## Background
Builders of leak detectors and small turbomolecular pump sets need a clean backing pump that sits inside their rack or on the bench beside it. Oil-sealed pumps contaminate their systems. They want a compact, air-cooled dry scroll vacuum pump that plugs into the wall and that their own technicians can service.

## Goals
- Displace at least 55 L/min on 60 Hz mains, and reach 0.5 mbar or lower.
- Run at any inlet pressure up to atmospheric, into an exhaust line at up to 0.4 bar above atmosphere.
- Keep oil and grease out of the gas path.
- If power fails, let neither exhaust gas nor room air run back into the vacuum system.
- Admit about 5 L/min of air on demand, so that water vapour does not condense inside.
- Last 15,000 running hours before the bearings need changing. Wearing seals may be renewed yearly, with hexagon keys and without disturbing the drive.

## Constraints
- At most 420 mm long with its hose connection, 155 mm wide and 200 mm high.
- At most 10.5 kg, carried in one hand.
- Inlet: KF16 (ISO 2861), facing up. Exhaust: female 1/4 NPT, supplied with a tail for 10 mm hose. Air admission: female 1/8 NPT.
- Two M10 x 1 gauge ports into the inlet space, one on each side, delivered closed.
- Mounting: four M6 screws, 127 mm apart across and 102 mm along.
- Single-phase 230 V, 60 Hz, through an IEC 60320 C14 inlet. Metalwork is earthed, and a 12 mm test finger must not reach live or moving parts.
- Room air at 5 to 40 °C. Corrosive, explosive and dusty gases are excluded.
- 5,000 a year, as a mid-priced instrument: cost matters, but not ahead of clean vacuum and service life.

The designer's answer:

### Twenty cubic centimetres a turn
A two-pole motor on 60 Hz runs at about 3,200 rpm under load, so 55 L/min needs 17.2 cm³ a turn. A 2 mm orbit radius, 22 mm high walls and an outer turn of 36.25 mm mean radius sweep 4π × 36.25 × 2 × 22 = 20.0 cm³, or 64 L/min. The spiral has 3.75 turns at 10 mm pitch.

The motor works hardest with the inlet open to air and the exhaust under pressure. I estimate 90 W of gas work against 0.45 bar, which is 90 / 335 = 0.27 N m. Bearings and seals add about 0.09 N m. The sum, 0.36 N m, is just what a 120 W motor gives at this speed.

### One-sided scroll, motor in line
A double-sided scroll would balance the air thrust, but its bearing hub sits in the middle of the spiral. With 35 mm bearings the first turn moves out from 5 mm to about 25 mm radius. With the same turns and margins, the 125 mm frame grows to 165 mm, over the 155 mm limit. I take a one-sided scroll and carry the thrust.

A belt drive would shorten the pump. But a 90 mm motor beside the frame makes 215 mm of width, and above it 236 mm of height. In line, through a jaw coupling, the pump is 374 mm long with its hose tail.

### Keeping grease out of the gas
A rotary shaft seal would leave the crank-pin bearings, and their grease, in the vacuum. A stainless bellows from the orbiting scroll to the frame encloses all bearings of the scroll drive instead, and a vent hole keeps its inside at room pressure. It is 70 mm long with sixteen folds of five 0.075 mm plies, because thin plies bend at less stress. I estimate 115 MPa alternating on 150 MPa steady, a fatigue sum of 0.75. The model has only its envelope.

That leaves little for torque, so the bellows does not stop the scroll from spinning. A sliding cross ring could, but it shuttles back and forth and rotating weights cannot balance it fully. Three small idler cranks with the same 2 mm throw only rotate. Their pins slide in their bearings and so take no thrust.

### A thrust under vacuum
Room air inside the bellows pushes the scroll forward: π/4 × 93² × 0.101 = 690 N, or about 660 N after the gas pressure in front. Two back-to-back pairs of 7202 B angular contact bearings carry it, one pair on the crank pin and one in the frame. I estimate an L10 of 38,000 h for each loaded bearing, and 38,000 / 2^0.9 = 20,000 h for both together.

Both housings are aluminium, which grows away from steel when hot. The outer rings are shrunk in 0.04 mm tight. From 20 to 110 °C the seat gains 35 × 11e-6 × 90 = 0.035 mm on the ring, so at nominal sizes it still just grips; at the worst, 0.027 mm tight, it lets go at 90 °C. Threaded lock rings clamp the outer rings as well; whether they alone stop creep must be worked out.

About half a kilogram orbits, which makes 0.5 × 0.002 × 335² = 110 N. One counterweight cannot lie in the scroll's own plane, so a second, small one behind the bearings cancels the couple.

### Gaps of hundredths
The flanks must not touch. They are milled 0.085 mm apart; hard anodising takes 0.025 mm and leaves 0.06 mm. Across the tips, filled PTFE strips on silicone foam press on the opposite floor and take up wear. A shim behind the counterweight sets the tip gap, 0.125 mm after coating. The flank gap depends on the crank throw, the bearing seats, both spirals and the dowels, so these carry the tight tolerances. At their limits they still take 0.018 + 0.030 + 0.0125 + 0.005 = 0.066 mm and the flanks touch, so they must shrink or the scrolls be paired by measurement.

### Gas out, none back, and vapour
At the centre the gas enters a drilled gallery, from which it lifts a rubber valve head off a 5.5 mm hole. A 0.28 N spring holds it: 0.28 / 23.8 mm² is 0.12 bar. When the pump stops, it closes. A like valve 1.3 turns further out vents the pockets early when the inlet is near atmosphere; without it they would be over-compressed and overload the motor.

Ballast air enters a closed pocket through a 0.8 mm jet. At sonic flow, 0.50 mm² × 0.2 L/s per mm² gives 6 L/min.

### Metal that holds vacuum, at 5,000 a year
- **Frame:** A356, cast in a steel die by gravity, milled and impregnated. High-pressure die casting traps more gas in the metal. Draft runs along the shaft.
- **Scrolls:** forged 6061-T6, milled and hard anodised. The forging is dense and, on the fixed scroll, brings the cooling fins with it. The 7.1 mm channel admits a 6 mm cutter.
- **Crankshaft and idlers:** 42CrMo4, turned about two centres, hardened and ground.
- **Counterweights:** sintered steel, since each is one outline with a few levels at most.
- **Cowls:** moulded flame-retardant PC-ABS, mostly 3 mm thick.
- **Base:** 3 mm aluminium sheet, laser-cut and bent.

An 80 mm fan blows room air over the scroll's fins, and the air leaves between cowl and frame. The motor has its own fan. Motor, coupling, bearings, fan, capacitor, mains inlet with switch, and hour meter are bought.

### A cartridge that slides in
1. Shrink the main bearings into the warm frame and lock them.
2. Fit the orbit bearings on the crank pin, then shrink them into the scroll.
3. Mate idlers and carrier in the open, add the counterweight, pass the welded bellows over the carrier and screw it to the scroll.
4. Slide this cartridge into the frame; from behind, fit the shaft nut, carrier screws, trim weight and coupling.
5. Add handle, motor and electrics, then tip seals, main O-ring and fixed scroll.
6. Fit fan, inlet, side plugs and base, wire up, and close the cowls.

### Check against the brief
- **Displacement 55 L/min:** met, 64 L/min swept.
- **0.5 mbar:** to be tested; I estimate 0.33 mbar if the flank gap stays at or below 0.062 mm. The spirals' widths alone can make it 0.078 mm; the pressure then is still to be calculated.
- **Any inlet pressure, exhaust at 0.4 bar:** to be tested. The motor has almost no torque in reserve there. If it stalls or overheats at low voltage, a stronger one must replace it.
- **No oil or grease in the gas:** met; every greased bearing sits in room air, inside the vented bellows, in the motor or in the fan.
- **No backflow:** to be tested for the exhaust valve; missed for the nearly 4 cm³ of gas before it, in the gallery and the relief valve's chamber, until the inlet gets a self-closing valve; missed with the ballast port open, where room air keeps running in after the pump stops. Before release the port needs a solenoid valve that shuts without current; the model doesn't have it yet. Still to be worked out are its supply from the switched mains, its place, with only 37 mm between the port's mouth and the 200 mm limit, and how the front cowl then comes off for service.
- **Ballast 5 L/min:** to be tested, about 6 calculated.
- **15,000 h:** to be tested, 20,000 h estimated for the thrust bearings, without their grease life or the idler bearings, both still to be reckoned. The bellows sees 2.9 billion cycles in 15,000 h and is the larger risk; its fatigue sum must be redone for that count and the welds.
- **Yearly service:** met. With the hose off, four cowl screws, one plug and four M5 bolts free the fixed scroll; the drive stays put. That the tip seals last a year is untested.
- **Size:** met, 374 × 140 × 181 mm of 420 × 155 × 200, and 194 mm high with the handle up.
- **Mass:** met as drawn, 9.5 kg of 10.5, without the missing valves. One-handed grip, in a handle 76 mm wide inside, and balance are to be tested.
- **Connections and supply:** KF16, 1/4 and 1/8 NPT, M10 x 1, the hose tail and C14 at 230 V, 60 Hz met. Gauge fittings may reach no more than 6 mm into the side ports, because the bellows moves just behind them. The usual 8 mm stud would strike it, so the ports' mouths must move out 2 mm. The 1/4 NPT is drilled with the usual 11.1 mm.
- **Mounting:** met, 7 mm slots on 127 × 102 mm. The frame's edge overhangs the front pair, so those screws go in from below or take an open spanner.
- **Earthing and finger safety:** to be tested. Earth screws bond frame and fixed scroll; grille slots are 6.3 mm wide.
- **5 to 40 °C:** to be tested.
- **Cost:** not costed.

One more tight spot: under thrust and gas load I expect the scroll's rim to come forward 0.094 mm of its 0.125 mm tip gap. The shim is chosen by measurement and, between two of its 0.05 mm steps, the thinner is taken: the nearest could cost 0.025 mm of the 0.031 mm left. Whether the rim then stays clear is to be tested.

design.py (build123d, millimetres) builds the pieces and their assembly, and ends with product, the parts list, where each made piece names the folder of its shop programs. Its other words: bodies: what moves as one, the first standing still; joins: how the copies of a body hold; joints: a tree, each at 0 in the pose drawn; after: joints that move first; holds_by: the pair that keeps a setting, or hand, or load; stops: copies that meet at the end of a range; loops: pins that close a linkage; springs: their two ends; cables: drawn only; order: each copy with the way it comes from, and how far; show: about six seconds of the product at work; along: threaded on before the wire is fixed; yearly: how many are made in a year; spec: the ratings, loads, sizes and flows of such a product; harnesses: wires and cables with their ends, holds and runs, cut to length; tolerances: datums, sizes and fits that matter, by piece. Part 1 of 2:

FILE: design.py
"""Dry scroll vacuum pump, 60 L/min."""
import math
from functools import cache

from build123d import *

# Pieces are drawn about the shaft: Z toward the exhaust from the scroll joint, Y up, X across.
SHAFT_H = 94
PUMP = Location(Plane((0, 0, SHAFT_H), x_dir=(0, 1, 0), z_dir=(1, 0, 0)))
ABOVE = Plane.ZX  # places on it are (Z, X), levels are Y
ORIGIN = [(0, 0)]
PITCH, CLEARANCE = {3: 0.5, 4: 0.7, 5: 0.8, 6: 1, 8: 1.25}, {3: 3.4, 4: 4.5, 5: 5.5}
# ASME B1.20.1 pipe threads are made with their taper of 1:16, and drawn plain at the gauge plane's major diameter
NPT_4, NPT_4_PITCH, NPT_4_CORE = 13.62, 1.411, 11.1  # 1/4 NPT
NPT_8, NPT_8_PITCH, NPT_8_CORE = 10.24, 0.941, 8.6  # 1/8 NPT


def corners(x, y):
    return [(x, y), (-x, y), (-x, -y), (x, -y)]


def polar(radius, angle):
    return radius * math.cos(math.radians(angle)), radius * math.sin(math.radians(angle))


def circle_of(radius, count, start):
    return [polar(radius, start + 360 * k / count) for k in range(count)]


def slope(angle):
    return math.tan(math.radians(angle))


# Scroll set: 4 pi x 36.25 mean radius x throw x height = 20 cm3 a turn, 64 L/min at 3200 rpm
THROW, SPIRAL_PITCH, FIRST_R, QUARTERS, WRAP_H = 2, 10, 5, 15, 22
FLANK_GAP, TIP_GAP = 0.085, 0.15  # as milled: the hard coats take 0.025 of each; the shim sets the tip gap
WRAP, WRAP_T = (0, QUARTERS), SPIRAL_PITCH / 2 - THROW - FLANK_GAP
CHANNEL_W = SPIRAL_PITCH - WRAP_T
ORBIT_TURN, FIXED_TURN = 180, 0  # the two walls are one spiral, half a turn apart
ORBIT_GROOVE, FIXED_GROOVE = (1, QUARTERS), (0, QUARTERS + 2)  # in quarter turns; the orbiting seal starts clear of the port
SEAL_W, SEAL_PLAY, SEAL_T, SEAL_SHORT = 1.6, 0.15, 1.5, 3
FOAM_W, FOAM_T, FOAM_SQUEEZE = 1.75, 1.5, 0.4  # the seal is bonded to its foam, which grips the groove
GROOVE_DEEP = SEAL_T + FOAM_T - FOAM_SQUEEZE - TIP_GAP
LEAD_OUT, MOUTH_D, PORT_D = 36, 14, 6
PLATE_D, PLATE_Z, HUB_D, PIN_ROOM_Z = 102, -10, 42, -3.5

# Crankshaft and what it carries, from the crank pin rearward; most _Z are rear faces
# Two pairs of 7202 B stand back to back, clamped by both rings; 660 N of air thrust leaves each an L10 of 38,000 h
BEARING, IDLER_BEARING = (15, 35, 11), (5, 11, 5)  # bore, outside, width: 7202 B and 685
# The load turns with the shaft: it slides in (g5), and the outer rings are shrunk in (S6), tight to 110 C;
# the thin aluminium closes them by 0.012, which takes up a pair's 0.01 of axial play
SHAFT_D, BEARING_SEAT, BEARING_W = BEARING[0] - 0.01, BEARING[1] - 0.04, BEARING[2]
SHOULDER_D, LIP_D, COLLAR_D, TAIL_D = 20, 30, 24.5, 10
NUT_THREAD, NUT_H, NUT_RELIEF = 15, 5, 13.4  # DIN 981 KM2
LOCK_THREAD, LOCK_PITCH, LOCK_CORE, LOCK_H, LOCK_SLOT = 36, 1.5, 35.05, 5.5, (4, 1.5)
LOCK_TAP = LOCK_H + 1.5 * LOCK_PITCH  # the thread runs out past the ring, which so tightens on the bearing
WEIGHT_R, WEIGHT_HUB_R, WEIGHT_L, WEIGHT_T, WEIGHT_RIM, TRIM_T = 30, 12.5, 16, 9.7, (22, 10.5), 4.5  # they balance the orbit and its couple
SPACER_L, SPACER_PILOT, SLEEVE_D, SHIM_T, SLIP = 17, (LIP_D - 0.5, 3, 6), BEARING[1] - 0.1, 0.5, 0.05
COUPLING_D, COUPLING_L, COUPLING_HUB, END_WASHER = 30, 35, 11, (12, 4.3, 1.6)
PIN_END_Z, SHOULDER_Z, COLLAR_Z = -4, -35, -37
ORBIT_FRONT = PIN_END_Z - NUT_H
ORBIT_Z = ORBIT_FRONT - 2 * BEARING_W
WEIGHT_Z = COLLAR_Z - WEIGHT_L
MAIN_FRONT = WEIGHT_Z - SHIM_T
SPACER_Z = MAIN_FRONT - BEARING_W - SPACER_L
MAIN_Z = SPACER_Z - BEARING_W
HUB_Z, NOSE_Z = ORBIT_Z - LOCK_H, MAIN_FRONT + LOCK_H
THREAD_Z = MAIN_Z - NUT_H - 1
TRIM_Z = THREAD_Z - TRIM_T
TAIL_Z = TRIM_Z - COUPLING_HUB + 0.5
WEIGHT_KEY, TAIL_KEY = (5, 12, 3), (3, 10, 1.8)  # width, length, depth in the shaft: DIN 6885 A
WEIGHT_KEY_Z, TAIL_KEY_Z, MOTOR_KEY_Z = WEIGHT_Z + WEIGHT_L / 2, THREAD_Z - 5.5, TRIM_Z - COUPLING_L + COUPLING_HUB / 2

# Idler cranks, their carrier and the bellows round them
IDLERS, IDLER_SEAT, IDLER_RELIEF = circle_of(31.5, 3, 90), (IDLER_BEARING[1] - 0.01, IDLER_BEARING[2]), (9, 5.5)
NECK_D, NECK_Z, WEB_D, WEB_Z = 6.5, -13.7, 11.5, -16.7
IDLER_PIN, IDLER_FLOAT = IDLER_BEARING[0] - 0.02, 0.2  # the cranks slide in their bearings, and so take no thrust
FLANGE_D, FLANGE_BORE, FLANGE_T, FLANGE_ORING, FLANGE_GLAND, FLANGE_LUG, FLOOR_Z = 103, 82, 3.5, 86, 87, 8, -90
CARRIER_D, CARRIER_BORE, CARRIER_EYE, CARRIER_FRONT, CARRIER_WALL_Z, CARRIER_Z = 77.8, 63, 48, -17.5, -25, FLOOR_Z + FLANGE_T
SCREW_R, FLUTE_D, CARRIER_PIN, CARRIER_PIN_DEEP = 36, 14, polar(35.2, 102), 5
FLANGE_SCREWS, CARRIER_SCREWS = circle_of(SCREW_R, 6, 0), circle_of(SCREW_R, 6, 30)
BELLOWS_D, BELLOWS_BORE, BELLOWS_L, CUFF_L, CUFF_SEAT = 102, 84, 70, 4, 102.1
BELLOWS_Z, BELLOWS_LEAN = (PLATE_Z + FLOOR_Z - BELLOWS_L) / 2, math.degrees(math.atan(THROW / BELLOWS_L))
VENT_AT = 27.5, 0  # keeps the inside of the bellows at room pressure
CORD, GLAND_W, GLAND_DEEP = 2, 2.6, 1.5  # O-rings are squeezed 25%

# Frame
FRAME_W, FRAME_H, FRAME_R, FRAME_Z, DRAFT, STOCK = 125, 146, 9, -117, 1, 1
BACK_X, BACK_Y, BACK_R = (size + FRAME_Z * slope(DRAFT) for size in (FRAME_W / 2, FRAME_H / 2, FRAME_R))
CHAMBER, CHAMBER_FLOOR, CHAMBER_Z, BULKHEAD_Z = (110, 126, 30), (105, 106, 50), FLOOR_Z + STOCK, FLOOR_Z - 7
MAIN_GLAND = 117, 133, 33.5
NOSE_D, NOSE_FOOT, FLOOR_D, WELL = 43, 46.5, FLANGE_D + 0.8, (106, 100, 5)
BOLTS, DOWELS, DOWEL_D, DOWEL_L, DOWEL_Z = corners(54, 64), [(0, 71.5), (0, -71.5)], 4, 12, (-7, 5.5)
DOWEL_TIGHT, DOWEL_FREE, DOWEL_LOOSE = DOWEL_D - 0.02, DOWEL_D + 0.02, DOWEL_D + 0.1
DOWEL_SLOT = 4.6  # the fixed scroll's lower hole is long, so that the pitch of the pins is free
BUMP_W, BUMP_Y, BUMP_Z = 18, 76, -12
RECESS_W, RECESS_Y, RECESS_Z = 90, 64, -66.5
EAR_ROOT_Y, EAR_TIP, EAR_WAIST_Z, SEAM = 55, (-65.5, 53), -88, 0.4
INLET_AT, INLET_Y, INLET_TOP, INLET_THREAD, INLET_GLAND, INLET_SPOT = (-30, -32), 71, 181 - SHAFT_H, 20, 25.2, 31
PLUG_Z, PLUG_X, PLUG_THREAD, PLUG_GLAND, PLUG_SPOT, PLUG_AF, PLUG_HEAD = -40, 59, 10, (14, 1.1), 20, 15, 3.5
INLET_PITCH, FINE_PITCH, PORT_END = 1.5, 1, 50
LAND_Y, LAND_X, CLIP_SPOT, BASE_HOLE = -69.8, (15.5, 47), 33, 6
BASE_SCREWS = [(z, x) for z in (-44, -95) for x in (-33.5, 33.5)]
MOTOR_D, MOTOR_L, MOTOR_FLANGE, MOTOR_PILOT, MOTOR_SCREWS = 90, 120, 7.5, 83, circle_of(52, 4, 45)
WASHER_T, STUD_WASHER_T, LUG_T, CLIP_T = 0.5, 0.8, 0.8, 2.4
MOTOR_Z, PILOT_DEEP = TRIM_Z - COUPLING_L - 3, 3
CAPACITOR_AT, EARTH_AT, HEAD_EARTH_AT = (22, -62), (-1, -58), (-45, 33)
CLIPS, CLIP_EYE, CABLE_D, CABLE_NOTCH = [(-50, 0), (-99.5, 0)], (-10, 3.7), 5, 12  # the fan's cable
CABLE_NOTCH_AT = -20, LAND_Y - CABLE_NOTCH / 2
FUSE_AT, FUSE_H, FUSE_FOOT, FUSE_TABS = (-23, -58), 14, 3, [(-10, 0), (10, 0)]

# Fixed scroll, valve and fan
LID_T, BOLT_SEAT_Z, BODY, BODY_Z, FIN_Z, POST_Z, FORGE_DRAFT = 10, 9, (102, 124, 14), 28, 41, 51, 3
SPINE_W, SPINE_Y, GALLERY_AT, GALLERY_D, GALLERY_THREAD = 22, 69, (30, -2), 7, 8
BALLAST_Z = 35.5
BALLAST_D, BLEED_D = 5, 2.8
JET_THREAD, JET_L, JET_BORE, JET_Y = 6, 6, 0.8, 55  # the jet meters the ballast air to 6 L/min
BOLT_SPOT, SPINE_SPOT, PLUG_DEEP, RUN_OUT, CROSSING = 11, 16, 10, 3, 2
BLEED_AT = 0, FIRST_R + 6.5 * SPIRAL_PITCH / 4  # on the channel's second turn
EXHAUST_AT, HOUSING_END, HOUSING_AF, BARB_AF = (0, 42 - SHAFT_H), 78, 17, 16
BARB_THREAD_Z, BARB_L = -9, 29
SEAT_D, SEAT_Z, SEAT_DEEP, HEAD_T, LUG_H, LIFT = 5.5, 35.5, 5.5, 2.5, 4.5, 1.5
GUIDE_L = LUG_H + 1  # plain bore for the valve head's lugs
BYPASS_Z, BYPASS_BOSS, CAP_Z, CAP_SLOT = 31, 23, POST_Z - 0.5, (2, 1.5)  # relief valve
CAP_D, CAP_SPOT, CAP_SEAT_Z = 15.8, 16, POST_Z - 3  # the cap's head seats in a counterbore and so sets the lift
VALVE_THREAD, VALVE_PITCH, VALVE_BORE = 14, 1.5, 12.5
SPRING_D, SPRING_WIRE, SPRING_L = 6.5, 0.4, 14
FAN_S, FAN_T, FAN_PITCH, FAN_Y, FAN_SEAL = 80, 25, 71.5, 20, (88, 76, 14)
FAN_SCREWS = [(x, y + FAN_Y) for x, y in corners(FAN_PITCH / 2, FAN_PITCH / 2)]

# Cowls
WALL, SLOT_W, SLOT_PITCH, SLOT_MIDDLE, SLOT_INNER = 3, 6.3, 9.15, 26, 18.7
RIM_Z, STEP_Z, STEP_Y, FRONT_Z, RIM_X, RIM_Y, FRONT_X, FRONT_DRAFT = -2.5, 61.5, -37, 91, 70, 81, 51, 2
FRONT_SCREWS, REAR_SCREWS = corners(54, 48), corners(51, 61)
END_Z, REAR_DRAFT, SHOULDER, WAIST_Y, END_R = FRONT_Z - 358, 1.7, (-132, -156), (55, -40.5), (22, 25)
SUMP_X, SUMP_Y = 45, -86.4
MAINS_Y, MAINS_Z, MAINS_CUT = -62, END_Z + 4, (27, 31)
METER_Y, METER_Z, METER_CUT = -65.5, -178, (34, 24)
MAINS_DEEP, MAINS_TABS, METER_DEEP, TWO_TABS, CAPACITOR_L = 20, [(-7, 3), (7, 3), (0, -7)], 12, [(-6, 0), (6, 0)], 70
METER = Pos(-SUMP_X + (FRAME_Z - METER_Z) * slope(REAR_DRAFT), METER_Y, METER_Z) * Rot(0, -90 - REAR_DRAFT, 0)

# Handle and base
ROD_D, ROD_BEND, ROD_PLAY, HANDLE_X, HANDLE_Z, HANDLE_SWING = 6, 8, 0.3, 41, -70.5, 51
HANDLE_Y = RECESS_Y + ROD_D / 2
STUB_X, PIVOT_Y, PIVOT_Z, CRANK_ANGLE = 23, 56.5, -113.8, 40
NOTCH, NOTCH_AT, NOTCH_Z = (12.5, 15), (39.25, 60.7), -98.5
KEEPER_T, KEEPER_Y, KEEPER_SCREWS = 4, (48, 67.4), [(-14, 55), (14, 55)]
KEEPER_HOLES, KEEPER_HOLE = [(-38.5, 62.5), (38.5, 62.5)], 5
BASE_W, BASE_L, BASE_T, BASE_R, FOOT_H = 140, 169, 3, 7, 4
BASE_Y, BASE_FRONT = FOOT_H - SHAFT_H, RIM_Z - 0.5
RISER_X, LEDGE_X, RELIEF_Z, RELIEF = 45, 25, -118.5, (104, 4)
MOUNT_X, MOUNT_Z, MOUNT_SLOT, FOOT_Z = 63.5, (FRONT_Z - 128, FRONT_Z - 230), (17, 7), (-10, -163)
FEET = [(z, x) for z in FOOT_Z for x in (-MOUNT_X, MOUNT_X)]
MOUNTS = [(z, x) for z in MOUNT_Z for x in (-MOUNT_X, MOUNT_X)]

# Tapped holes: size, depth of thread
BOLT_TAP, MOTOR_TAP, BASE_TAP, CAPACITOR_TAP = (5, 13), (5, 14.5), (5, 8.5), (8, 12)
M4_TAP, M3_TAP, CARRIER_TAP, CLIP_TAP = (4, 12), (3, 6), (3, 11), (3, 6.5)

# Turned outlines as (diameter, Z)
KF_H = INLET_TOP - INLET_Y  # KF16, ISO 2861: rim 30 x 3, back 15 degrees, recess 17.2 x 2.5
KF_D, KF_NECK, KF_BASE, KF_FLATS, SCREEN_Z = 30, 20, 5.5, 27, KF_H - 6
KF_WAIST = [(KF_D, KF_BASE), (KF_NECK, KF_BASE), (KF_NECK, KF_H - 3 - (KF_D - KF_NECK) / 2 * slope(15)), (KF_D, KF_H - 3)]
INLET_BORE = [(17.2, KF_H), (17.2, KF_H - 2.5), (16, KF_H - 2.5), (16, SCREEN_Z), (14, SCREEN_Z)]
INLET_L, PLUG_L, UNDERCUT_D, UNDERCUT_W = 13, 6, 11.8, 2.5
UNDERCUT_Z, CAP_UNDERCUT_Z = POST_Z - UNDERCUT_W, CAP_SEAT_Z - UNDERCUT_W
SPRING_BORE, HOUSING_BORE, SOCKET_L = 7.5, 5.5, 13
LOCK_OUTSIDE = [(LOCK_THREAD - 1.6, 0), (LOCK_THREAD, 1)]


def rounds(places, d, start, end, on=Plane.XY, mode=Mode.SUBTRACT):
    """Cuts (or adds) cylinders between two levels of a plane."""
    with Locations(on.offset((start + end) / 2)), Locations(*places):
        Cylinder(d / 2, abs(end - start), mode=mode)


def tapped(places, tap, mouth, way, on=Plane.XY):
    """Blind tapped holes from the level mouth, drilled two pitches deeper than their thread."""
    d, depth = tap
    rounds(places, d, mouth - way, mouth + way * depth, on)
    rounds(places, d - PITCH[d], mouth, mouth + way * (depth + 2 * PITCH[d]), on)


def turned(outline, mode=Mode.ADD):
    with BuildSketch(Plane.XZ) as half:
        Polygon(*[(d / 2, z) for d, z in outline], align=None)
    revolve(half.sketch, Axis.Z, mode=mode)


def hexagon(across, start, end, mode=Mode.ADD):
    with BuildSketch(Plane.XY.offset(start)) as flats:
        RegularPolygon(across / 2, 6, major_radius=False)
    extrude(flats.sketch, end - start, mode=mode)


def keyway(key, shaft_d, z):
    width, length, depth = key
    with BuildSketch(ABOVE.offset(shaft_d / 2)) as slot, Locations((z, 0)):
        SlotOverall(length, width)
    extrude(slot.sketch, -depth, mode=Mode.SUBTRACT)


def cross_slot(size, top):
    width, depth = size
    with Locations((0, 0, top)):
        Box(50, width, 2 * depth, mode=Mode.SUBTRACT)


def bearing_seat(mouth, floor):
    """A seat for a pair of bearings, with the lock ring's thread at its mouth."""
    way = math.copysign(1, floor - mouth)
    for d, end in ((BEARING_SEAT, floor), (LOCK_THREAD, mouth + way * LOCK_TAP)):
        rounds(ORIGIN, d, mouth, end)


def spiral_arcs(span, turn):
    """The involute of a square, as tangent quarter circles: centre, radius, start angle, sweep."""
    step, (first, last) = SPIRAL_PITCH / 4, span
    return [(polar(step / math.sqrt(2), turn + 135 + 90 * k), FIRST_R + step * k, turn + 90 * k, 90 * min(1, last - k))
            for k in range(first, math.ceil(last))]


def on_channel(quarters, outward=0):
    """The middle of the fixed scroll's channel, or a point beside it, so many quarter turns from its start."""
    (x, y), radius, start, _ = spiral_arcs((0, QUARTERS + 1), ORBIT_TURN)[int(quarters)]
    dx, dy = polar(radius + outward, start + 90 * (quarters % 1))
    return x + dx, y + dy


def spiral_band(span, turn, width):
    """A band of even width with round ends along the spiral."""
    with BuildSketch() as band:
        with BuildLine():
            outer, inner = [], []
            for centre, radius, start, sweep_by in spiral_arcs(span, turn):
                outer.append(CenterArc(centre, radius + width / 2, start, sweep_by))
                inner.append(CenterArc(centre, radius - width / 2, start, sweep_by))
            TangentArc(outer[0] @ 0, inner[0] @ 0, tangent=-(outer[0] % 0))
            TangentArc(outer[-1] @ 1, inner[-1] @ 1, tangent=outer[-1] % 1)
        make_face()
    return band.sketch


# Open to air, the relief valve vents both pockets early: gas work is 65 W, and 90 W against 0.45 bar
PORT_AT, BYPASS_AT, CHANNEL_END = on_channel(0), on_channel(5.2), on_channel(QUARTERS)
MOUTH_AT = CHANNEL_END[0] - LEAD_OUT, CHANNEL_END[1]
VALVES = (EXHAUST_AT, SEAT_Z), (BYPASS_AT, BYPASS_Z)


def ears(gap):
    """The rear cowl's two ears, flush with the frame's sides; with a gap, their recesses."""
    side = Plane((FRAME_W / 2 + gap, 0, 0), x_dir=(slope(DRAFT), 0, 1), z_dir=(-1, 0, slope(DRAFT)))
    root, (tip_z, tip_y) = FRAME_Z / math.cos(math.radians(DRAFT)), EAR_TIP
    with BuildPart() as pair:
        with BuildSketch(side) as ear:
            with BuildLine():
                Polyline((tip_z, tip_y), (root, EAR_ROOT_Y), (root, -EAR_ROOT_Y), (tip_z, -tip_y))
                ThreePointArc((tip_z, -tip_y), (EAR_WAIST_Z, 0), (tip_z, tip_y))
            make_face()
            fillet(ear.vertices().group_by(Axis.X)[-1], 3)
            if gap:
                offset(amount=gap)
        extrude(amount=WALL + 1.5 * gap, dir=(-1, 0, 0))
        mirror(about=Plane.YZ)
    return pair.part


def bumps(start, end, run_out):
    """The two pads that carry the dowels; they start at the parting and run out at the other end."""
    way = math.copysign(1, end - start)
    with BuildPart() as pads:
        for z, grow in ((start, 0), (end, -0.6), (end + way * run_out, -4.5)):
            with BuildSketch(Plane.XY.offset(z)):
                x, y = BUMP_W / 2 + grow / 4, BUMP_Y + grow
                Polygon((-x - 1.8 * (y - 68), 68), (x + 1.8 * (y - 68), 68), (x, y), (-x, y), align=None)
        loft(ruled=True)
        mirror(about=Plane.XZ)
    return pads.part


@cache
def frame_casting():
    with BuildPart() as well:  # the room for coupling and trim weight
        with BuildSketch(Plane.XY.offset(FRAME_Z)):
            RectangleRounded(*WELL)
        extrude(amount=BULKHEAD_Z - FRAME_Z, taper=2)
        fillet(well.edges().group_by(Axis.Z)[-1], 2)
    with BuildPart() as chamber:
        for z, size in ((STOCK, CHAMBER), (CHAMBER_Z, CHAMBER_FLOOR)):
            with BuildSketch(Plane.XY.offset(z)):
                RectangleRounded(*size)
        loft(ruled=True)
        fillet(chamber.edges().group_by(Axis.Z)[0], 2)
    with BuildPart() as frame:
        with BuildSketch(Plane.XY.offset(FRAME_Z)):
            RectangleRounded(2 * BACK_X, 2 * BACK_Y, BACK_R)
        extrude(amount=STOCK - FRAME_Z, taper=-DRAFT)
        add(bumps(STOCK, BUMP_Z, 6))
        add([chamber.part, well.part], mode=Mode.SUBTRACT)
        # Bearing nose with its cored hole
        turned([(0, NOSE_Z + STOCK), (NOSE_D, NOSE_Z + STOCK), (NOSE_FOOT - 0.5, CHAMBER_Z), (0, CHAMBER_Z)])
        turned([(0, NOSE_Z + STOCK), (LIP_D + 1, NOSE_Z + STOCK), (LIP_D - 3, BULKHEAD_Z), (0, BULKHEAD_Z)], Mode.SUBTRACT)
        # Motor posts, tied to the walls above and below
        with BuildSketch(Plane.XY.offset(MOTOR_Z - STOCK)), PolarLocations(48.5, 4, 45):
            SlotOverall(17, 10)
        extrude(amount=BULKHEAD_Z - MOTOR_Z + STOCK, taper=-1.5)
        with BuildSketch(Plane.XY.offset(FRAME_Z)), Locations(*corners(MOTOR_SCREWS[0][0], 44)):
            Rectangle(6, 16)
        extrude(amount=BULKHEAD_Z - FRAME_Z, taper=-2)
        add(ears(SEAM), mode=Mode.SUBTRACT)
        # Handle recess, open to the rear
        floor = Plane((0, RECESS_Y, HANDLE_Z), x_dir=(0, slope(DRAFT), 1), z_dir=(0, 1, -slope(DRAFT)))
        with BuildSketch(floor) as recess:
            front, back, half = RECESS_Z - HANDLE_Z, FRAME_Z - HANDLE_Z - 1, RECESS_W / 2
            Polygon((back, -half - 0.5), (front, 0.5 - half), (front, half - 0.5), (back, half + 0.5), align=None)
            fillet(recess.vertices().group_by(Axis.X)[-1], 12)
        extrude(amount=12, mode=Mode.SUBTRACT)
    return frame.part


def make_frame():
    with BuildPart() as frame:
        add(frame_casting())
        split(bisect_by=Plane.XY, keep=Keep.BOTTOM)
        rounds(ORIGIN, 140, MOTOR_Z, MOTOR_Z - 2 * STOCK)
        # Scroll joint, bellows and bearing seats
        with BuildSketch():
            w, h, r = MAIN_GLAND
            RectangleRounded(w + GLAND_W, h + GLAND_W, r + GLAND_W / 2)
            RectangleRounded(w - GLAND_W, h - GLAND_W, r - GLAND_W / 2, mode=Mode.SUBTRACT)
        extrude(amount=-GLAND_DEEP, mode=Mode.SUBTRACT)
        tapped(BOLTS, BOLT_TAP, 0, -1)
        rounds(DOWELS, DOWEL_TIGHT, *DOWEL_Z)
        turned([(NOSE_FOOT, CHAMBER_Z + 3), (FLOOR_D, CHAMBER_Z + 3), (FLOOR_D, FLOOR_Z), (NOSE_FOOT, FLOOR_Z)], Mode.SUBTRACT)
        rounds(ORIGIN, NOSE_FOOT, NOSE_Z, NOSE_Z + STOCK)
        bearing_seat(NOSE_Z, MAIN_Z)
        rounds(ORIGIN, LIP_D, MAIN_Z, BULKHEAD_Z)
        rounds(CARRIER_SCREWS, CLEARANCE[3], FLOOR_Z, BULKHEAD_Z)
        rounds([CARRIER_PIN, VENT_AT], DOWEL_LOOSE, FLOOR_Z, BULKHEAD_Z)
        # Rear face; motor pilot 83 and four M5 on 104 for a 90 mm square flange
        rounds(ORIGIN, MOTOR_PILOT, MOTOR_Z, MOTOR_Z + PILOT_DEEP)
        tapped(MOTOR_SCREWS, MOTOR_TAP, MOTOR_Z, 1)
        tapped([*REAR_SCREWS, FUSE_AT], M3_TAP, FRAME_Z, 1)
        tapped([*KEEPER_SCREWS, EARTH_AT], M4_TAP, FRAME_Z, 1)
        tapped([CAPACITOR_AT], CAPACITOR_TAP, FRAME_Z, 1)
        # Notches for the handle's legs, slots for its stubs
        for side in (-1, 1):
            with BuildSketch(Plane.XY.offset(FRAME_Z)), Locations((side * NOTCH_AT[0], NOTCH_AT[1])):
                RectangleRounded(*NOTCH, 3)
            extrude(amount=NOTCH_Z - FRAME_Z, mode=Mode.SUBTRACT)
            with BuildSketch(Plane.XY.offset(FRAME_Z)), Locations((side * (STUB_X + HANDLE_X) / 2, PIVOT_Y)):
                SlotCenterToCenter(HANDLE_X - STUB_X, ROD_D + 2 * ROD_PLAY)
            extrude(amount=2 * (PIVOT_Z - FRAME_Z), mode=Mode.SUBTRACT)
        # Inlet port
        rounds([INLET_AT], INLET_SPOT, INLET_Y, FRAME_H / 2, ABOVE)
        rounds([INLET_AT], INLET_GLAND, INLET_Y, INLET_Y - GLAND_DEEP, ABOVE)
        rounds([INLET_AT], INLET_THREAD, INLET_Y, PORT_END, ABOVE)
        # Side ports
        for side in (-1, 1):
            rounds([(0, PLUG_Z)], PLUG_SPOT, side * PLUG_X, side * FRAME_W / 2, Plane.YZ)
            rounds([(0, PLUG_Z)], PLUG_GLAND[0], side * PLUG_X, side * (PLUG_X - PLUG_GLAND[1]), Plane.YZ)
            rounds([(0, PLUG_Z)], PLUG_THREAD, side * PLUG_X, side * PORT_END, Plane.YZ)
        # Level lands for the base and the fan's cable
        with Locations(*[(side * sum(LAND_X) / 2, LAND_Y - 2, FRAME_Z / 2) for side in (-1, 1)]):
            Box(LAND_X[1] - LAND_X[0], 4, -FRAME_Z, mode=Mode.SUBTRACT)
        tapped(BASE_SCREWS, BASE_TAP, LAND_Y, 1, ABOVE)
        rounds(CLIPS, CLIP_SPOT, LAND_Y, -FRAME_H / 2, ABOVE)
        tapped(CLIPS, CLIP_TAP, LAND_Y, 1, ABOVE)
    return frame.part


@cache
def fixed_scroll_forging():
    grow = 2 * STOCK * slope(FORGE_DRAFT)
    with BuildPart() as scroll:
        with BuildSketch(Plane.XY.offset(-STOCK)):
            RectangleRounded(FRAME_W + grow, FRAME_H + grow, FRAME_R)
        extrude(amount=LID_T + STOCK, taper=FORGE_DRAFT)
        add(bumps(-STOCK, LID_T - 3, 2.5))
        with BuildSketch(Plane.XY.offset(LID_T)):
            RectangleRounded(*BODY)
        extrude(amount=BODY_Z - LID_T, taper=FORGE_DRAFT)
        # Cooling fins, in step with the fan's posts
        with BuildSketch(Plane.XY.offset(LID_T)), Locations(*[(0, FAN_SCREWS[0][1] - k * FAN_PITCH / 6) for k in range(10)]):
            SlotOverall(76, 6.5)
        extrude(amount=FIN_Z - LID_T, taper=FORGE_DRAFT)
        fillet([e for root in scroll.faces().filter_by(Plane.XY).group_by(Axis.Z)[-2][0].inner_wires() for e in root.edges()], 2)
        # Spine for the galleries, posts for fan and cowl
        with BuildSketch(Plane.XY.offset(LID_T)):
            RectangleRounded(SPINE_W + 4, 2 * SPINE_Y + 5, 5)
            with Locations(*FAN_SCREWS, *FRONT_SCREWS):
                Circle(7)
            with Locations(BYPASS_AT):
                Circle(BYPASS_BOSS / 2)
        extrude(amount=POST_Z + STOCK - LID_T, taper=FORGE_DRAFT)
    return scroll.part


def make_fixed_scroll():
    with BuildPart() as scroll:
        add(fixed_scroll_forging())
        rounds(ORIGIN, 220, 0, POST_Z, mode=Mode.INTERSECT)
        extrude(spiral_band(WRAP, ORBIT_TURN, CHANNEL_W), WRAP_H, dir=(0, 0, 1), mode=Mode.SUBTRACT)
        with BuildSketch():  # the channel's mouth lies beyond the orbiting plate
            with Locations((CHANNEL_END[0] - LEAD_OUT / 2, CHANNEL_END[1])):
                Rectangle(LEAD_OUT, CHANNEL_W)
            with Locations(MOUTH_AT):
                Circle(MOUTH_D / 2)
        extrude(amount=WRAP_H, mode=Mode.SUBTRACT)
        extrude(spiral_band(FIXED_GROOVE, FIXED_TURN, SEAL_W), GROOVE_DEEP, dir=(0, 0, 1), mode=Mode.SUBTRACT)
        rounds(BOLTS, CLEARANCE[5], 0, LID_T)
        rounds(BOLTS, BOLT_SPOT, BOLT_SEAT_Z, LID_T)
        rounds(DOWELS[:1], DOWEL_FREE, *DOWEL_Z)
        with BuildSketch(), Locations(DOWELS[1]):
            SlotOverall(DOWEL_SLOT, DOWEL_FREE, rotation=90)
        extrude(amount=DOWEL_Z[1], mode=Mode.SUBTRACT)
        tapped(FAN_SCREWS + FRONT_SCREWS, M4_TAP, POST_Z, -1)
        tapped([HEAD_EARTH_AT], M4_TAP, BODY_Z, -1)
        rounds([CABLE_NOTCH_AT], CABLE_NOTCH, 0, LID_T)
        # Exhaust: port and gallery; seats and chambers of the exhaust valve and of the relief valve, which opens into the gallery
        rounds([PORT_AT], PORT_D, WRAP_H, GALLERY_AT[0])
        rounds([GALLERY_AT], SPINE_SPOT, -SPINE_Y, -FRAME_H / 2, ABOVE)
        rounds([GALLERY_AT], GALLERY_D, -SPINE_Y, CROSSING, ABOVE)
        rounds([GALLERY_AT], GALLERY_THREAD, -SPINE_Y, PLUG_DEEP - SPINE_Y, ABOVE)
        rounds([BYPASS_AT], BLEED_D, WRAP_H, BYPASS_Z)
        rounds([BYPASS_AT], CAP_SPOT, CAP_SEAT_Z, POST_Z)
        for place, seat in VALVES:
            rounds([place], SEAT_D, seat - SEAT_DEEP, seat)
            rounds([place], VALVE_BORE, seat, POST_Z)
            rounds([place], VALVE_THREAD, seat + GUIDE_L, POST_Z)
        # Gas ballast: 1/8 NPT, the jet's thread, and a bleed into a closed pocket
        rounds([(BALLAST_Z, 0)], SPINE_SPOT, SPINE_Y, FRAME_H / 2, ABOVE)
        rounds([(BALLAST_Z, 0)], NPT_8, SPINE_Y, SPINE_Y - PLUG_DEEP, ABOVE)
        rounds([(BALLAST_Z, 0)], NPT_8_CORE, SPINE_Y, SPINE_Y - PLUG_DEEP - RUN_OUT, ABOVE)
        rounds([(BALLAST_Z, 0)], BALLAST_D, SPINE_Y, BLEED_AT[1] - CROSSING, ABOVE)
        rounds([(BALLAST_Z, 0)], JET_THREAD, SPINE_Y, JET_Y - JET_L - 1.5, ABOVE)
        rounds([BLEED_AT], BLEED_D, WRAP_H, BALLAST_Z)
    return scroll.part


def make_orbiting_scroll():
    tip = WRAP_H - TIP_GAP
    with BuildPart() as scroll:
        turned([(0, -TIP_GAP), (PLATE_D, -TIP_GAP), (PLATE_D, PLATE_Z), (HUB_D, PLATE_Z), (HUB_D, HUB_Z), (0, HUB_Z)])
        extrude(Pos(Z=-TIP_GAP) * spiral_band(WRAP, ORBIT_TURN, WRAP_T), WRAP_H, dir=(0, 0, 1))
        extrude(Pos(Z=tip) * spiral_band(ORBIT_GROOVE, ORBIT_TURN, SEAL_W), GROOVE_DEEP, dir=(0, 0, -1), mode=Mode.SUBTRACT)
        bearing_seat(HUB_Z, ORBIT_FRONT)
        rounds(ORIGIN, LIP_D, ORBIT_FRONT, PIN_ROOM_Z)
        for d, depth in (IDLER_SEAT, IDLER_RELIEF):
            rounds(IDLERS, d, PLATE_Z, PLATE_Z + depth)
        tapped(FLANGE_SCREWS, M3_TAP, PLATE_Z, 1)
    return scroll.part


def seal_strip(groove, turn, width, thickness):
    """A strip that ends short of its groove, so that it can grow when warm."""
    last_quarter = spiral_arcs(groove, turn)[-1][1] * math.pi / 2
    with BuildPart() as strip:
        extrude(spiral_band((groove[0], groove[1] - SEAL_SHORT / last_quarter), turn, width), thickness, dir=(0, 0, 1))
    return strip.part


def make_fixed_tip_seal():
    return seal_strip(FIXED_GROOVE, FIXED_TURN, SEAL_W - SEAL_PLAY, SEAL_T)


def make_orbiting_tip_seal():
    return seal_strip(ORBIT_GROOVE, ORBIT_TURN, SEAL_W - SEAL_PLAY, SEAL_T)


def make_fixed_seal_backing():
    return seal_strip(FIXED_GROOVE, FIXED_TURN, FOAM_W, FOAM_T)


def make_orbiting_seal_backing():
    return seal_strip(ORBIT_GROOVE, ORBIT_TURN, FOAM_W, FOAM_T)


def shaft_end(tip, bearing):
    """Thread and relief for a nut, from the tip to the start of the journal, just inside that face of the bearing."""
    way = math.copysign(1, bearing - tip)
    return [(NUT_THREAD - 1.2, tip), (NUT_THREAD, tip + 0.6 * way), (NUT_THREAD, bearing - way), (NUT_RELIEF, bearing - way),
            (NUT_RELIEF, bearing + way), (SHAFT_D, bearing + way)]


def make_crankshaft():
    with BuildPart() as pin:
        turned([(0, PIN_END_Z), *shaft_end(PIN_END_Z, ORBIT_FRONT), (SHAFT_D, ORBIT_Z), (SHOULDER_D, ORBIT_Z), (SHOULDER_D, SHOULDER_Z), (0, SHOULDER_Z)])
    with BuildPart() as shaft:
        turned([(0, TAIL_Z), (TAIL_D - 0.6, TAIL_Z), (TAIL_D, TAIL_Z + 0.3), (TAIL_D, THREAD_Z), *shaft_end(THREAD_Z, MAIN_Z),
                (SHAFT_D, COLLAR_Z), (COLLAR_D, COLLAR_Z), (COLLAR_D, SHOULDER_Z), (0, SHOULDER_Z)])
        add(Pos(Y=THROW) * pin.part)
        keyway(WEIGHT_KEY, SHAFT_D, WEIGHT_KEY_Z)
        keyway(TAIL_KEY, TAIL_D, TAIL_KEY_Z)
        tapped(ORIGIN, M4_TAP, TAIL_Z, 1)
    return shaft.part


def weight_outline(bore, key, turn):
    """Half a disc round a keyed hub; unturned, it lies opposite the key."""
    width, _, depth = key
    with BuildSketch() as outline:
        Rectangle(2 * WEIGHT_R + 1, WEIGHT_R + 1, turn, align=(Align.CENTER, Align.MAX))
        Circle(WEIGHT_R, mode=Mode.INTERSECT)
        Circle(WEIGHT_HUB_R)
        fillet([v for v in outline.vertices() if abs(v.Y) < 0.01], 2)
        Circle((bore + SLIP) / 2, mode=Mode.SUBTRACT)
        Rectangle(width, bore / 2 + width - depth + 0.3, align=(Align.CENTER, Align.MIN), mode=Mode.SUBTRACT)
        fillet([v for v in outline.vertices() if abs(v.X) < width and v.Y > 0], 0.4)
    return outline.sketch


def make_counterweight():
    outline, (rim_r, rim_h) = weight_outline(BEARING[0], WEIGHT_KEY, 0), WEIGHT_RIM
    with BuildPart() as weight:  # its rim reaches forward round the scroll's hub, its boss back to the main bearing
        extrude(outline, WEIGHT_T, dir=(0, 0, -1))
        for radius, mode, height in ((rim_r, Mode.SUBTRACT, rim_h), (WEIGHT_HUB_R, Mode.INTERSECT, -WEIGHT_L)):
            with BuildSketch():
                add(outline)
                Circle(radius, mode=mode)
            extrude(amount=height)
    return weight.part


def make_trim_weight():
    with BuildPart() as weight:
        extrude(weight_outline(TAIL_D, TAIL_KEY, 180), TRIM_T, dir=(0, 0, 1))
    return weight.part


def tube(d, bore, length):
    with BuildPart() as ring:
        turned([(bore, 0), (d, 0), (d, length), (bore, length)])
    return ring.part


def make_spacer():
    bore, (pilot, low, high) = BEARING[0] + 2 * SLIP, SPACER_PILOT
    with BuildPart() as spacer:  # its collar centres it in the sleeve until the shaft comes through
        turned([(bore, 0), (SHOULDER_D, 0), (SHOULDER_D, low), (pilot, low), (pilot, high), (SHOULDER_D, high), (SHOULDER_D, SPACER_L), (bore, SPACER_L)])
    return spacer.part


def make_sleeve():
    return tube(SLEEVE_D, LIP_D, SPACER_L)


def make_lock_ring():
    with BuildPart() as ring:
        turned([(LIP_D, 0), *LOCK_OUTSIDE, (LOCK_THREAD, LOCK_H), (LIP_D, LOCK_H)])
        cross_slot(LOCK_SLOT, LOCK_H)
    return ring.part


def make_idler_crank():
    pin, length, shoulder = IDLER_PIN, IDLER_BEARING[2], CARRIER_FRONT + IDLER_FLOAT
    with BuildPart() as crank:
        turned([(0, CARRIER_FRONT - length), (pin, CARRIER_FRONT - length), (pin, shoulder), (NECK_D, shoulder),
                (NECK_D, WEB_Z), (WEB_D, WEB_Z), (WEB_D, NECK_Z), (0, NECK_Z)])
        rounds([(0, THROW)], NECK_D, NECK_Z, PLATE_Z - IDLER_FLOAT, mode=Mode.ADD)
        rounds([(0, THROW)], pin, NECK_Z, PLATE_Z + length, mode=Mode.ADD)
        ends = crank.edges().group_by(Axis.Z)
        chamfer(ends[0] + ends[-1], 0.3)
    return crank.part


def make_idler_carrier():
    with BuildPart() as carrier:  # six legs clamp the rear bellows flange; the front flange's screws are reached between them
        turned([(CARRIER_BORE, CARRIER_Z), (CARRIER_D, CARRIER_Z), (CARRIER_D, CARRIER_FRONT),
                (CARRIER_EYE, CARRIER_FRONT), (CARRIER_EYE, CARRIER_WALL_Z), (CARRIER_BORE, CARRIER_WALL_Z)])
        rounds(FLANGE_SCREWS, FLUTE_D, CARRIER_Z, CARRIER_FRONT)
        for d, depth in (IDLER_SEAT, IDLER_RELIEF):
            rounds(IDLERS, d, CARRIER_FRONT, CARRIER_FRONT - depth)
        tapped(CARRIER_SCREWS, CARRIER_TAP, CARRIER_Z, 1)
        rounds([CARRIER_PIN], DOWEL_TIGHT, CARRIER_Z, CARRIER_Z + CARRIER_PIN_DEEP)
    return carrier.part


def make_bellows():
    return tube(BELLOWS_D, BELLOWS_BORE, BELLOWS_L)  # the envelope of its folds and of the cuffs at its end crests


def flange_outline(d):
    with BuildSketch() as plan:
        Circle(d / 2)
        Circle(FLANGE_BORE / 2, mode=Mode.SUBTRACT)
        with PolarLocations(SCREW_R + 4, len(FLANGE_SCREWS)):
            SlotCenterToCenter(8, FLANGE_LUG)
        fillet([v for v in plan.vertices() if abs(math.hypot(v.X, v.Y) - FLANGE_BORE / 2) < 0.01], 1.5)
    return plan.sketch


def make_bellows_flange():
    with BuildPart() as flange:
        extrude(flange_outline(FLANGE_D), FLANGE_T + CUFF_L, dir=(0, 0, 1))
        rounds(ORIGIN, CUFF_SEAT, FLANGE_T, FLANGE_T + CUFF_L)  # leaves a thin lip, which centres the cuff and laps it for the weld
        add(tube(FLANGE_GLAND + 2 * GLAND_W, FLANGE_GLAND, GLAND_DEEP), mode=Mode.SUBTRACT)
        rounds(FLANGE_SCREWS, CLEARANCE[3], 0, FLANGE_T)
    return flange.part


def make_inlet_fitting():
    root, bore = INLET_THREAD - 2.2, INLET_BORE[-1][0]
    with BuildPart() as fitting:
        turned([(bore, -INLET_L), (INLET_THREAD - 2, -INLET_L), (INLET_THREAD, 1 - INLET_L), (INLET_THREAD, -4.5), (root, -4.5),
                (root, -GLAND_DEEP), (INLET_THREAD, -GLAND_DEEP), (INLET_THREAD, 0), (KF_D, 0), *KF_WAIST, (KF_D, KF_H), *INLET_BORE])
        with Locations((0, KF_FLATS / 2 + 2), (0, -KF_FLATS / 2 - 2)):  # spanner flats
            Box(KF_D, 4, 2 * KF_BASE, mode=Mode.SUBTRACT)
    return fitting.part


def make_inlet_screen():
    with BuildPart() as screen:
        with BuildSketch():
            Circle(8.04)
            with PolarLocations(8.7, 18):  # a toothed rim bites into the inlet's bore
                Circle(1.1, mode=Mode.SUBTRACT)
            with Locations(*[spot for spot in HexLocations(0.9, 9, 9).local_locations if spot.position.length < 6.3]):
                Circle(0.6, mode=Mode.SUBTRACT)
        extrude(amount=0.5)
    return screen.part


def make_side_plug():
    with BuildPart() as plug:
        hexagon(PLUG_AF, 0, PLUG_HEAD)
        turned([(PLUG_AF - 0.4, PLUG_HEAD), (PLUG_AF + 3, PLUG_HEAD), (PLUG_AF + 3, PLUG_HEAD - 1)], Mode.SUBTRACT)
        turned([(0, -PLUG_L), (PLUG_THREAD - 1.2, -PLUG_L), (PLUG_THREAD, 0.6 - PLUG_L), (PLUG_THREAD, 0), (0, 0)])
    return plug.part


def valve_nose(seat):
    """The end that stops a valve's lift, as far as the start of its thread."""
    stop = seat + LUG_H + LIFT
    return [(VALVE_BORE - 0.5, stop), (VALVE_BORE - 0.5, stop + 1), (VALVE_THREAD, stop + 2)]


def make_relief_cap():
    nose = valve_nose(BYPASS_Z)
    with BuildPart() as cap:
        turned([(0, nose[0][1]), *nose, (VALVE_THREAD, CAP_UNDERCUT_Z), (UNDERCUT_D, CAP_UNDERCUT_Z), (UNDERCUT_D, CAP_SEAT_Z),
                (CAP_D, CAP_SEAT_Z), (CAP_D, CAP_Z), (0, CAP_Z)])
        rounds(ORIGIN, SPRING_BORE, BYPASS_Z, BYPASS_Z + HEAD_T + SPRING_L)
        cross_slot(CAP_SLOT, CAP_Z)
    return cap.part


def make_valve_housing():
    nose = valve_nose(SEAT_Z)
    with BuildPart() as housing:
        hexagon(HOUSING_AF, POST_Z, HOUSING_END)
        turned([(0, nose[0][1]), *nose, (VALVE_THREAD, UNDERCUT_Z), (UNDERCUT_D, UNDERCUT_Z), (UNDERCUT_D, POST_Z), (0, POST_Z)])
        rounds(ORIGIN, HOUSING_BORE, SEAT_Z, HOUSING_END)
        rounds(ORIGIN, SPRING_BORE, SEAT_Z, SEAT_Z + HEAD_T + SPRING_L)
        rounds(ORIGIN, NPT_4, HOUSING_END - SOCKET_L, HOUSING_END)  # exhaust port: female 1/4 NPT and its tap drill
        rounds(ORIGIN, NPT_4_CORE, HOUSING_END - SOCKET_L - RUN_OUT, HOUSING_END)
    return housing.part


def make_valve_head():
    with BuildPart() as head:  # three lugs guide it, centre the spring and stop its lift
        with BuildSketch(), PolarLocations(5, 3):
            Rectangle(2.4, 2.4)
        extrude(amount=LUG_H)
        rounds(ORIGIN, VALVE_BORE - 0.5, 0, LUG_H, mode=Mode.INTERSECT)
        rounds(ORIGIN, 8.5, 0, HEAD_T, mode=Mode.ADD)
    return head.part


def make_valve_spring():
    return tube(SPRING_D, SPRING_D - 2 * SPRING_WIRE, SPRING_L)  # the envelope of its coils


def barb_blank():
    teeth = [point for z in (13, 18, 23) for point in ((9.5, z), (11, z))]  # for a 10 mm hose
    with BuildPart() as barb:
        hexagon(BARB_AF, 1, 8)
        turned([(0, 1), (NPT_4, 1), (1.1 * BARB_AF, 1.3), (1.1 * BARB_AF, 7.4), (9.5, 8), (0, 8)], Mode.INTERSECT)
        turned([(0, BARB_THREAD_Z), (NPT_4 - 1.6, BARB_THREAD_Z), (NPT_4, BARB_THREAD_Z + 0.8), (NPT_4, 1), (9.5, 1),
                *teeth, (9, BARB_L), (0, BARB_L)])
    return barb.part


def make_hose_barb():
    with BuildPart() as barb:
        add(barb_blank())
        turned([(0, BARB_THREAD_Z), (9.4, BARB_THREAD_Z), (9, 6), (6, 6), (6.5, BARB_L), (0, BARB_L)], Mode.SUBTRACT)
    return barb.part


def make_fan_seal():
    return tube(*FAN_SEAL)  # squeezed between fan and cowl, it lets the fan draw room air only


def grille(first, reaches):
    """Rows of three slots, downward from first; reaches are the outer ends of each row."""
    with BuildSketch() as slots:
        for row, reach in enumerate(reaches):
            y, x = first - row * SLOT_PITCH, (reach + SLOT_INNER) / 2
            with Locations((0, y)):
                SlotOverall(SLOT_MIDDLE, SLOT_W)
            with Locations((-x, y), (x, y)):
                SlotOverall(reach - SLOT_INNER, SLOT_W)
    return slots.sketch


def wells(places, d, floor, way, length, mode):
    """Drafted screw wells, widening away from their floor."""
    for x, y in places:
        with Locations(Plane((x, y, floor), z_dir=(0, 0, way))):
            Cone(d / 2, d / 2 + length * slope(DRAFT), length, align=(Align.CENTER, Align.CENTER, Align.MIN), mode=mode)


@cache
def front_body(inset):
    """The front cowl as a solid; inset by the wall, the room inside it."""
    front, step_z, step_y, knee = FRONT_Z - inset, STEP_Z - inset, STEP_Y + inset, 18
    with BuildPart() as body:
        with BuildSketch(ABOVE):
            with BuildLine():
                flank = Line((RIM_Z, RIM_X - inset), (knee, RIM_X - inset - (knee - RIM_Z) * slope(DRAFT)))
                bow = TangentArc(flank @ 1, (FRONT_Z, FRONT_X - 1.1 * inset), tangent=flank % 1)
                Polyline(bow @ 1, (FRONT_Z, 0), (RIM_Z, 0), flank @ 0)
            make_face()
            mirror(about=Plane.XZ)
        extrude(amount=RIM_Y + 1, both=True)
        with BuildSketch(Plane.ZY):
            high, fall = RIM_Y - inset, slope(FRONT_DRAFT)
            Polygon((RIM_Z, -high), (step_z, (step_z - RIM_Z) * fall - high), (step_z, step_y - (front - step_z) * fall),
                    (front, step_y), (front, high - (front - RIM_Z) * fall), (RIM_Z, high), align=None)
        extrude(amount=RIM_X + 1, both=True, mode=Mode.INTERSECT)
        for way, radius in ((1, 8), (-1, 20)):
            fillet([e for e in body.edges() if way * e.center().Y > 70 and abs(e.center().X) > 40], radius - inset)
        fillet(body.edges().filter_by(Axis.X).sort_by_distance((0, step_y, step_z))[0], 1.5 + inset)
        ends = body.faces().filter_by(Plane.XY).sort_by(Axis.Z)[1:]
        fillet([e for f in ends for e in f.edges() if e.center().Z > STEP_Z or e.center().Y < STEP_Y - 10], 5 - inset)
        for z, half in ((RIM_Z, 15.5), (BALLAST_Z - inset, 13)):  # hood over the ballast plug's way in
            with BuildSketch(Plane.XY.offset(z)), Locations((0, RIM_Y + 3 - inset - (z - RIM_Z) * fall)):
                RectangleRounded(2 * (half - inset), 10, 1.5, align=(Align.CENTER, Align.MAX))
        loft(ruled=True)
        wells(FRONT_SCREWS, 10.5 + 1.4 * inset, POST_Z + WALL - inset, 1, 42, Mode.SUBTRACT)
    return body.part


@cache
def front_skin():
    """The front cowl's outside, with its openings sunk past the wall."""
    with BuildPart() as skin:
        add(front_body(0))
        extrude(Plane.XY.offset(FRONT_Z) * grille(61.5, [34, *[44.5] * 8, 34]), -WALL - 0.5, taper=3, mode=Mode.SUBTRACT)
        rounds([EXHAUST_AT], 21, STEP_Z, STEP_Z - WALL - 1)
        rounds(FRONT_SCREWS, CLEARANCE[4], POST_Z - 1, POST_Z + WALL)
        rounds([(BALLAST_Z, 0)], 19, RIM_Y - 6, RIM_Y + 4, ABOVE)
    return skin.part

def make_front_cowl():
    with BuildPart() as cowl:
        add(front_skin())
        add(front_body(WALL), mode=Mode.SUBTRACT)
    return cowl.part


def rear_section(z, blend, radii, inset):
    """Across the motor hood: blend runs from 0, as high as the frame, to 1, close round the motor."""
    lean = (FRAME_Z - z) * slope(REAR_DRAFT) + inset
    waist_lean = (SHOULDER[1] - z) * slope(REAR_DRAFT) + inset
    top, bottom = (way * ((1 - blend) * (BACK_Y - lean) + blend * (abs(y) - waist_lean)) for way, y in zip((1, -1), WAIST_Y))
    with BuildSketch(Plane.XY.offset(z)) as section:
        with Locations((0, (top + bottom) / 2)):
            Rectangle(2 * (BACK_X - lean), top - bottom)
        fillet(section.vertices().group_by(Axis.Y)[-1], radii[0] - inset)
        fillet(section.vertices().group_by(Axis.Y)[0], radii[1] - inset)
    return section.sketch


@cache
def rear_body(inset):
    """The rear cowl as a solid; inset by the wall, the room inside it."""
    start, end = (z + 0.6 * inset for z in SHOULDER)
    tight = BACK_R, BACK_R
    with BuildPart() as sump:  # holds the electrics
        with BuildSketch(Plane.XY.offset(FRAME_Z)), Locations((0, SUMP_Y + inset)):
            RectangleRounded(2 * (SUMP_X - inset), 80, 8 - inset, align=(Align.CENTER, Align.MIN))
        extrude(amount=END_Z + inset - FRAME_Z, taper=REAR_DRAFT)
        fillet(sump.edges().group_by(Axis.Z)[0], 2 - inset / 2)
        if inset:  # ribs keep fingers out of the gap under the frame
            with BuildSketch(Plane.XY.offset(FRAME_Z)), Locations((0, SUMP_Y + inset)), GridLocations(10, 0, 7, 1):
                Rectangle(1.5, 9)
            extrude(amount=END_Z - FRAME_Z, taper=-0.5, mode=Mode.SUBTRACT)
    with BuildPart() as body:
        loft([rear_section(end, 1, tight, inset), rear_section(END_Z + inset, 1, END_R, inset)], ruled=True)
        fillet(body.edges().group_by(Axis.Z)[0], 4 - inset)
        loft([rear_section(start + (end - start) * t, t * t * (3 - 2 * t), tight, inset) for t in (k / 8 for k in range(9))])
        loft([rear_section(FRAME_Z, 0, tight, inset), rear_section(start, 0, tight, inset)], ruled=True)
        add(sump.part)
        if inset:  # room for the lower motor screws' heads
            wells(MOTOR_SCREWS[2:], 10.5, SHOULDER[1], 1, 12, Mode.ADD)
        wells(REAR_SCREWS, 6.5 + 1.2 * inset, FRAME_Z - WALL + inset, -1, 40, Mode.SUBTRACT)
        with BuildSketch(Plane.XY.offset(MAINS_Z + inset)), Locations((0, MAINS_Y - 10)):  # recess for the mains inlet
            RectangleRounded(33 + 1.5 * inset, 57 + 1.5 * inset, 4 + inset / 2)
        extrude(amount=-5, taper=-20, mode=Mode.SUBTRACT)
    return body.part


@cache
def rear_skin():
    """The rear cowl's outside, with its openings sunk past the wall."""
    roof = Plane((0, WAIST_Y[0], 0), x_dir=(1, 0, 0), z_dir=(0, -1, 0))
    with BuildPart() as skin:
        add(rear_body(0))
        extrude(Plane.XY.offset(END_Z) * grille(40, [35, *[45] * 6, 35]), WALL + 0.5, taper=3, mode=Mode.SUBTRACT)
        extrude(roof * grille(-166, [48, 47, 46, 44.5, 42.5, 40.5, 38, 35.5]), 7, taper=2, mode=Mode.SUBTRACT)
        rounds(REAR_SCREWS, CLEARANCE[3], FRAME_Z, FRAME_Z - WALL)
        with Locations((0, MAINS_Y, MAINS_Z)):
            Box(*MAINS_CUT, 2 * WALL + 1, mode=Mode.SUBTRACT)
        with Locations(METER):
            Box(*METER_CUT, 2 * WALL + 1, mode=Mode.SUBTRACT)
    return skin.part


def make_rear_cowl():
    with BuildPart() as cowl:
        add(rear_skin())
        add(rear_body(WALL), mode=Mode.SUBTRACT)
        add(ears(0))
    return cowl.part


def handle_corners():
    """The corners of the handle's centre line, from stub to stub."""
    knee = PIVOT_Z + (HANDLE_Y - PIVOT_Y) / slope(CRANK_ANGLE)
    half = [(STUB_X, PIVOT_Y, PIVOT_Z), (HANDLE_X, PIVOT_Y, PIVOT_Z), (HANDLE_X, HANDLE_Y, knee), (HANDLE_X, HANDLE_Y, HANDLE_Z)]
    return half + [(-x, y, z) for x, y, z in reversed(half)]


def make_handle():
    with BuildPart() as handle:
        with BuildLine() as path:
            FilletPolyline(*handle_corners(), radius=ROD_BEND)
        with BuildSketch(Plane(handle_corners()[0], z_dir=(1, 0, 0))):
            Circle(ROD_D / 2)
        sweep(path=path.line)
    return handle.part


def make_keeper():
    with BuildPart() as keeper:
        with BuildSketch(), Locations((0, sum(KEEPER_Y) / 2)):
            RectangleRounded(RECESS_W, KEEPER_Y[1] - KEEPER_Y[0], 1.5)
        extrude(amount=KEEPER_T)
        rounds(KEEPER_SCREWS, CLEARANCE[4], 0, KEEPER_T)
        rounds(KEEPER_HOLES, KEEPER_HOLE, 0, KEEPER_T)
    return keeper.part


def make_base_plate():
    t, top = BASE_T, BASE_Y + BASE_T
    with BuildPart() as ledge:  # bent up and inward, inside radius one thickness
        with BuildSketch(Plane.XY.offset(BASE_FRONT)):
            with BuildLine():
                FilletPolyline((RISER_X + t, top), (RISER_X, top), (RISER_X, top + t + 1), radius=t - 0.001)
                FilletPolyline((RISER_X, top + t + 1), (RISER_X, LAND_Y), (LEDGE_X, LAND_Y), radius=2 * t)
                Line((LEDGE_X, LAND_Y), (LEDGE_X, LAND_Y - t))
                FilletPolyline((LEDGE_X, LAND_Y - t), (RISER_X - t, LAND_Y - t), (RISER_X - t, top + t), radius=t)
                RadiusArc((RISER_X - t, top + t), (RISER_X + t, BASE_Y), -2 * t)
                Line((RISER_X + t, BASE_Y), (RISER_X + t, top))
            make_face()
        extrude(amount=BASE_FRONT - RELIEF_Z - RELIEF[1] / 2, dir=(0, 0, -1))
        mirror(about=Plane.YZ)
    with BuildPart() as base:
        extrude(ABOVE.offset(BASE_Y) * base_outline(RISER_X + t), t)
        add(ledge.part)
        rounds(BASE_SCREWS, BASE_HOLE, LAND_Y, LAND_Y - t, ABOVE)
    return base.part


def base_outline(opening):
    """The base in plan, cut away to half-width opening in front of the bend relief."""
    with BuildSketch() as plan:
        with Locations((BASE_FRONT - BASE_L / 2, 0)):
            RectangleRounded(BASE_L, BASE_W, BASE_R)
        with Locations((RELIEF_Z, 0)):
            Rectangle(BASE_L, 2 * opening, align=(Align.MIN, Align.CENTER), mode=Mode.SUBTRACT)
            SlotOverall(*RELIEF, rotation=90, mode=Mode.SUBTRACT)
        with Locations(*MOUNTS):
            SlotOverall(*MOUNT_SLOT, mode=Mode.SUBTRACT)
        with Locations(*FEET):
            Circle(2, mode=Mode.SUBTRACT)
    return plan.sketch


def make_foot():
    with BuildPart() as foot:
        turned([(0, -FOOT_H), (10, -FOOT_H), (11.5, 0), (4, 0), (4, BASE_T), (5.5, BASE_T), (5.5, BASE_T + 0.5),
                (2.5, BASE_T + 2.5), (2.2, BASE_T + 4.5), (0, BASE_T + 4.5)])
    return foot.part


# Bought parts


def make_screw(d, length):
    """ISO 4762."""
    head, socket = {3: (5.5, 2.5), 4: (7, 3), 5: (8.5, 4)}[d]
    with BuildPart() as screw:
        turned([(0, -length), (0.76 * d, -length), (d, 0.12 * d - length), (d, 0), (head, 0), (head, 0.9 * d), (0.9 * head, d), (0, d)])
        hexagon(socket, 0.45 * d, d, Mode.SUBTRACT)
    return screw.part
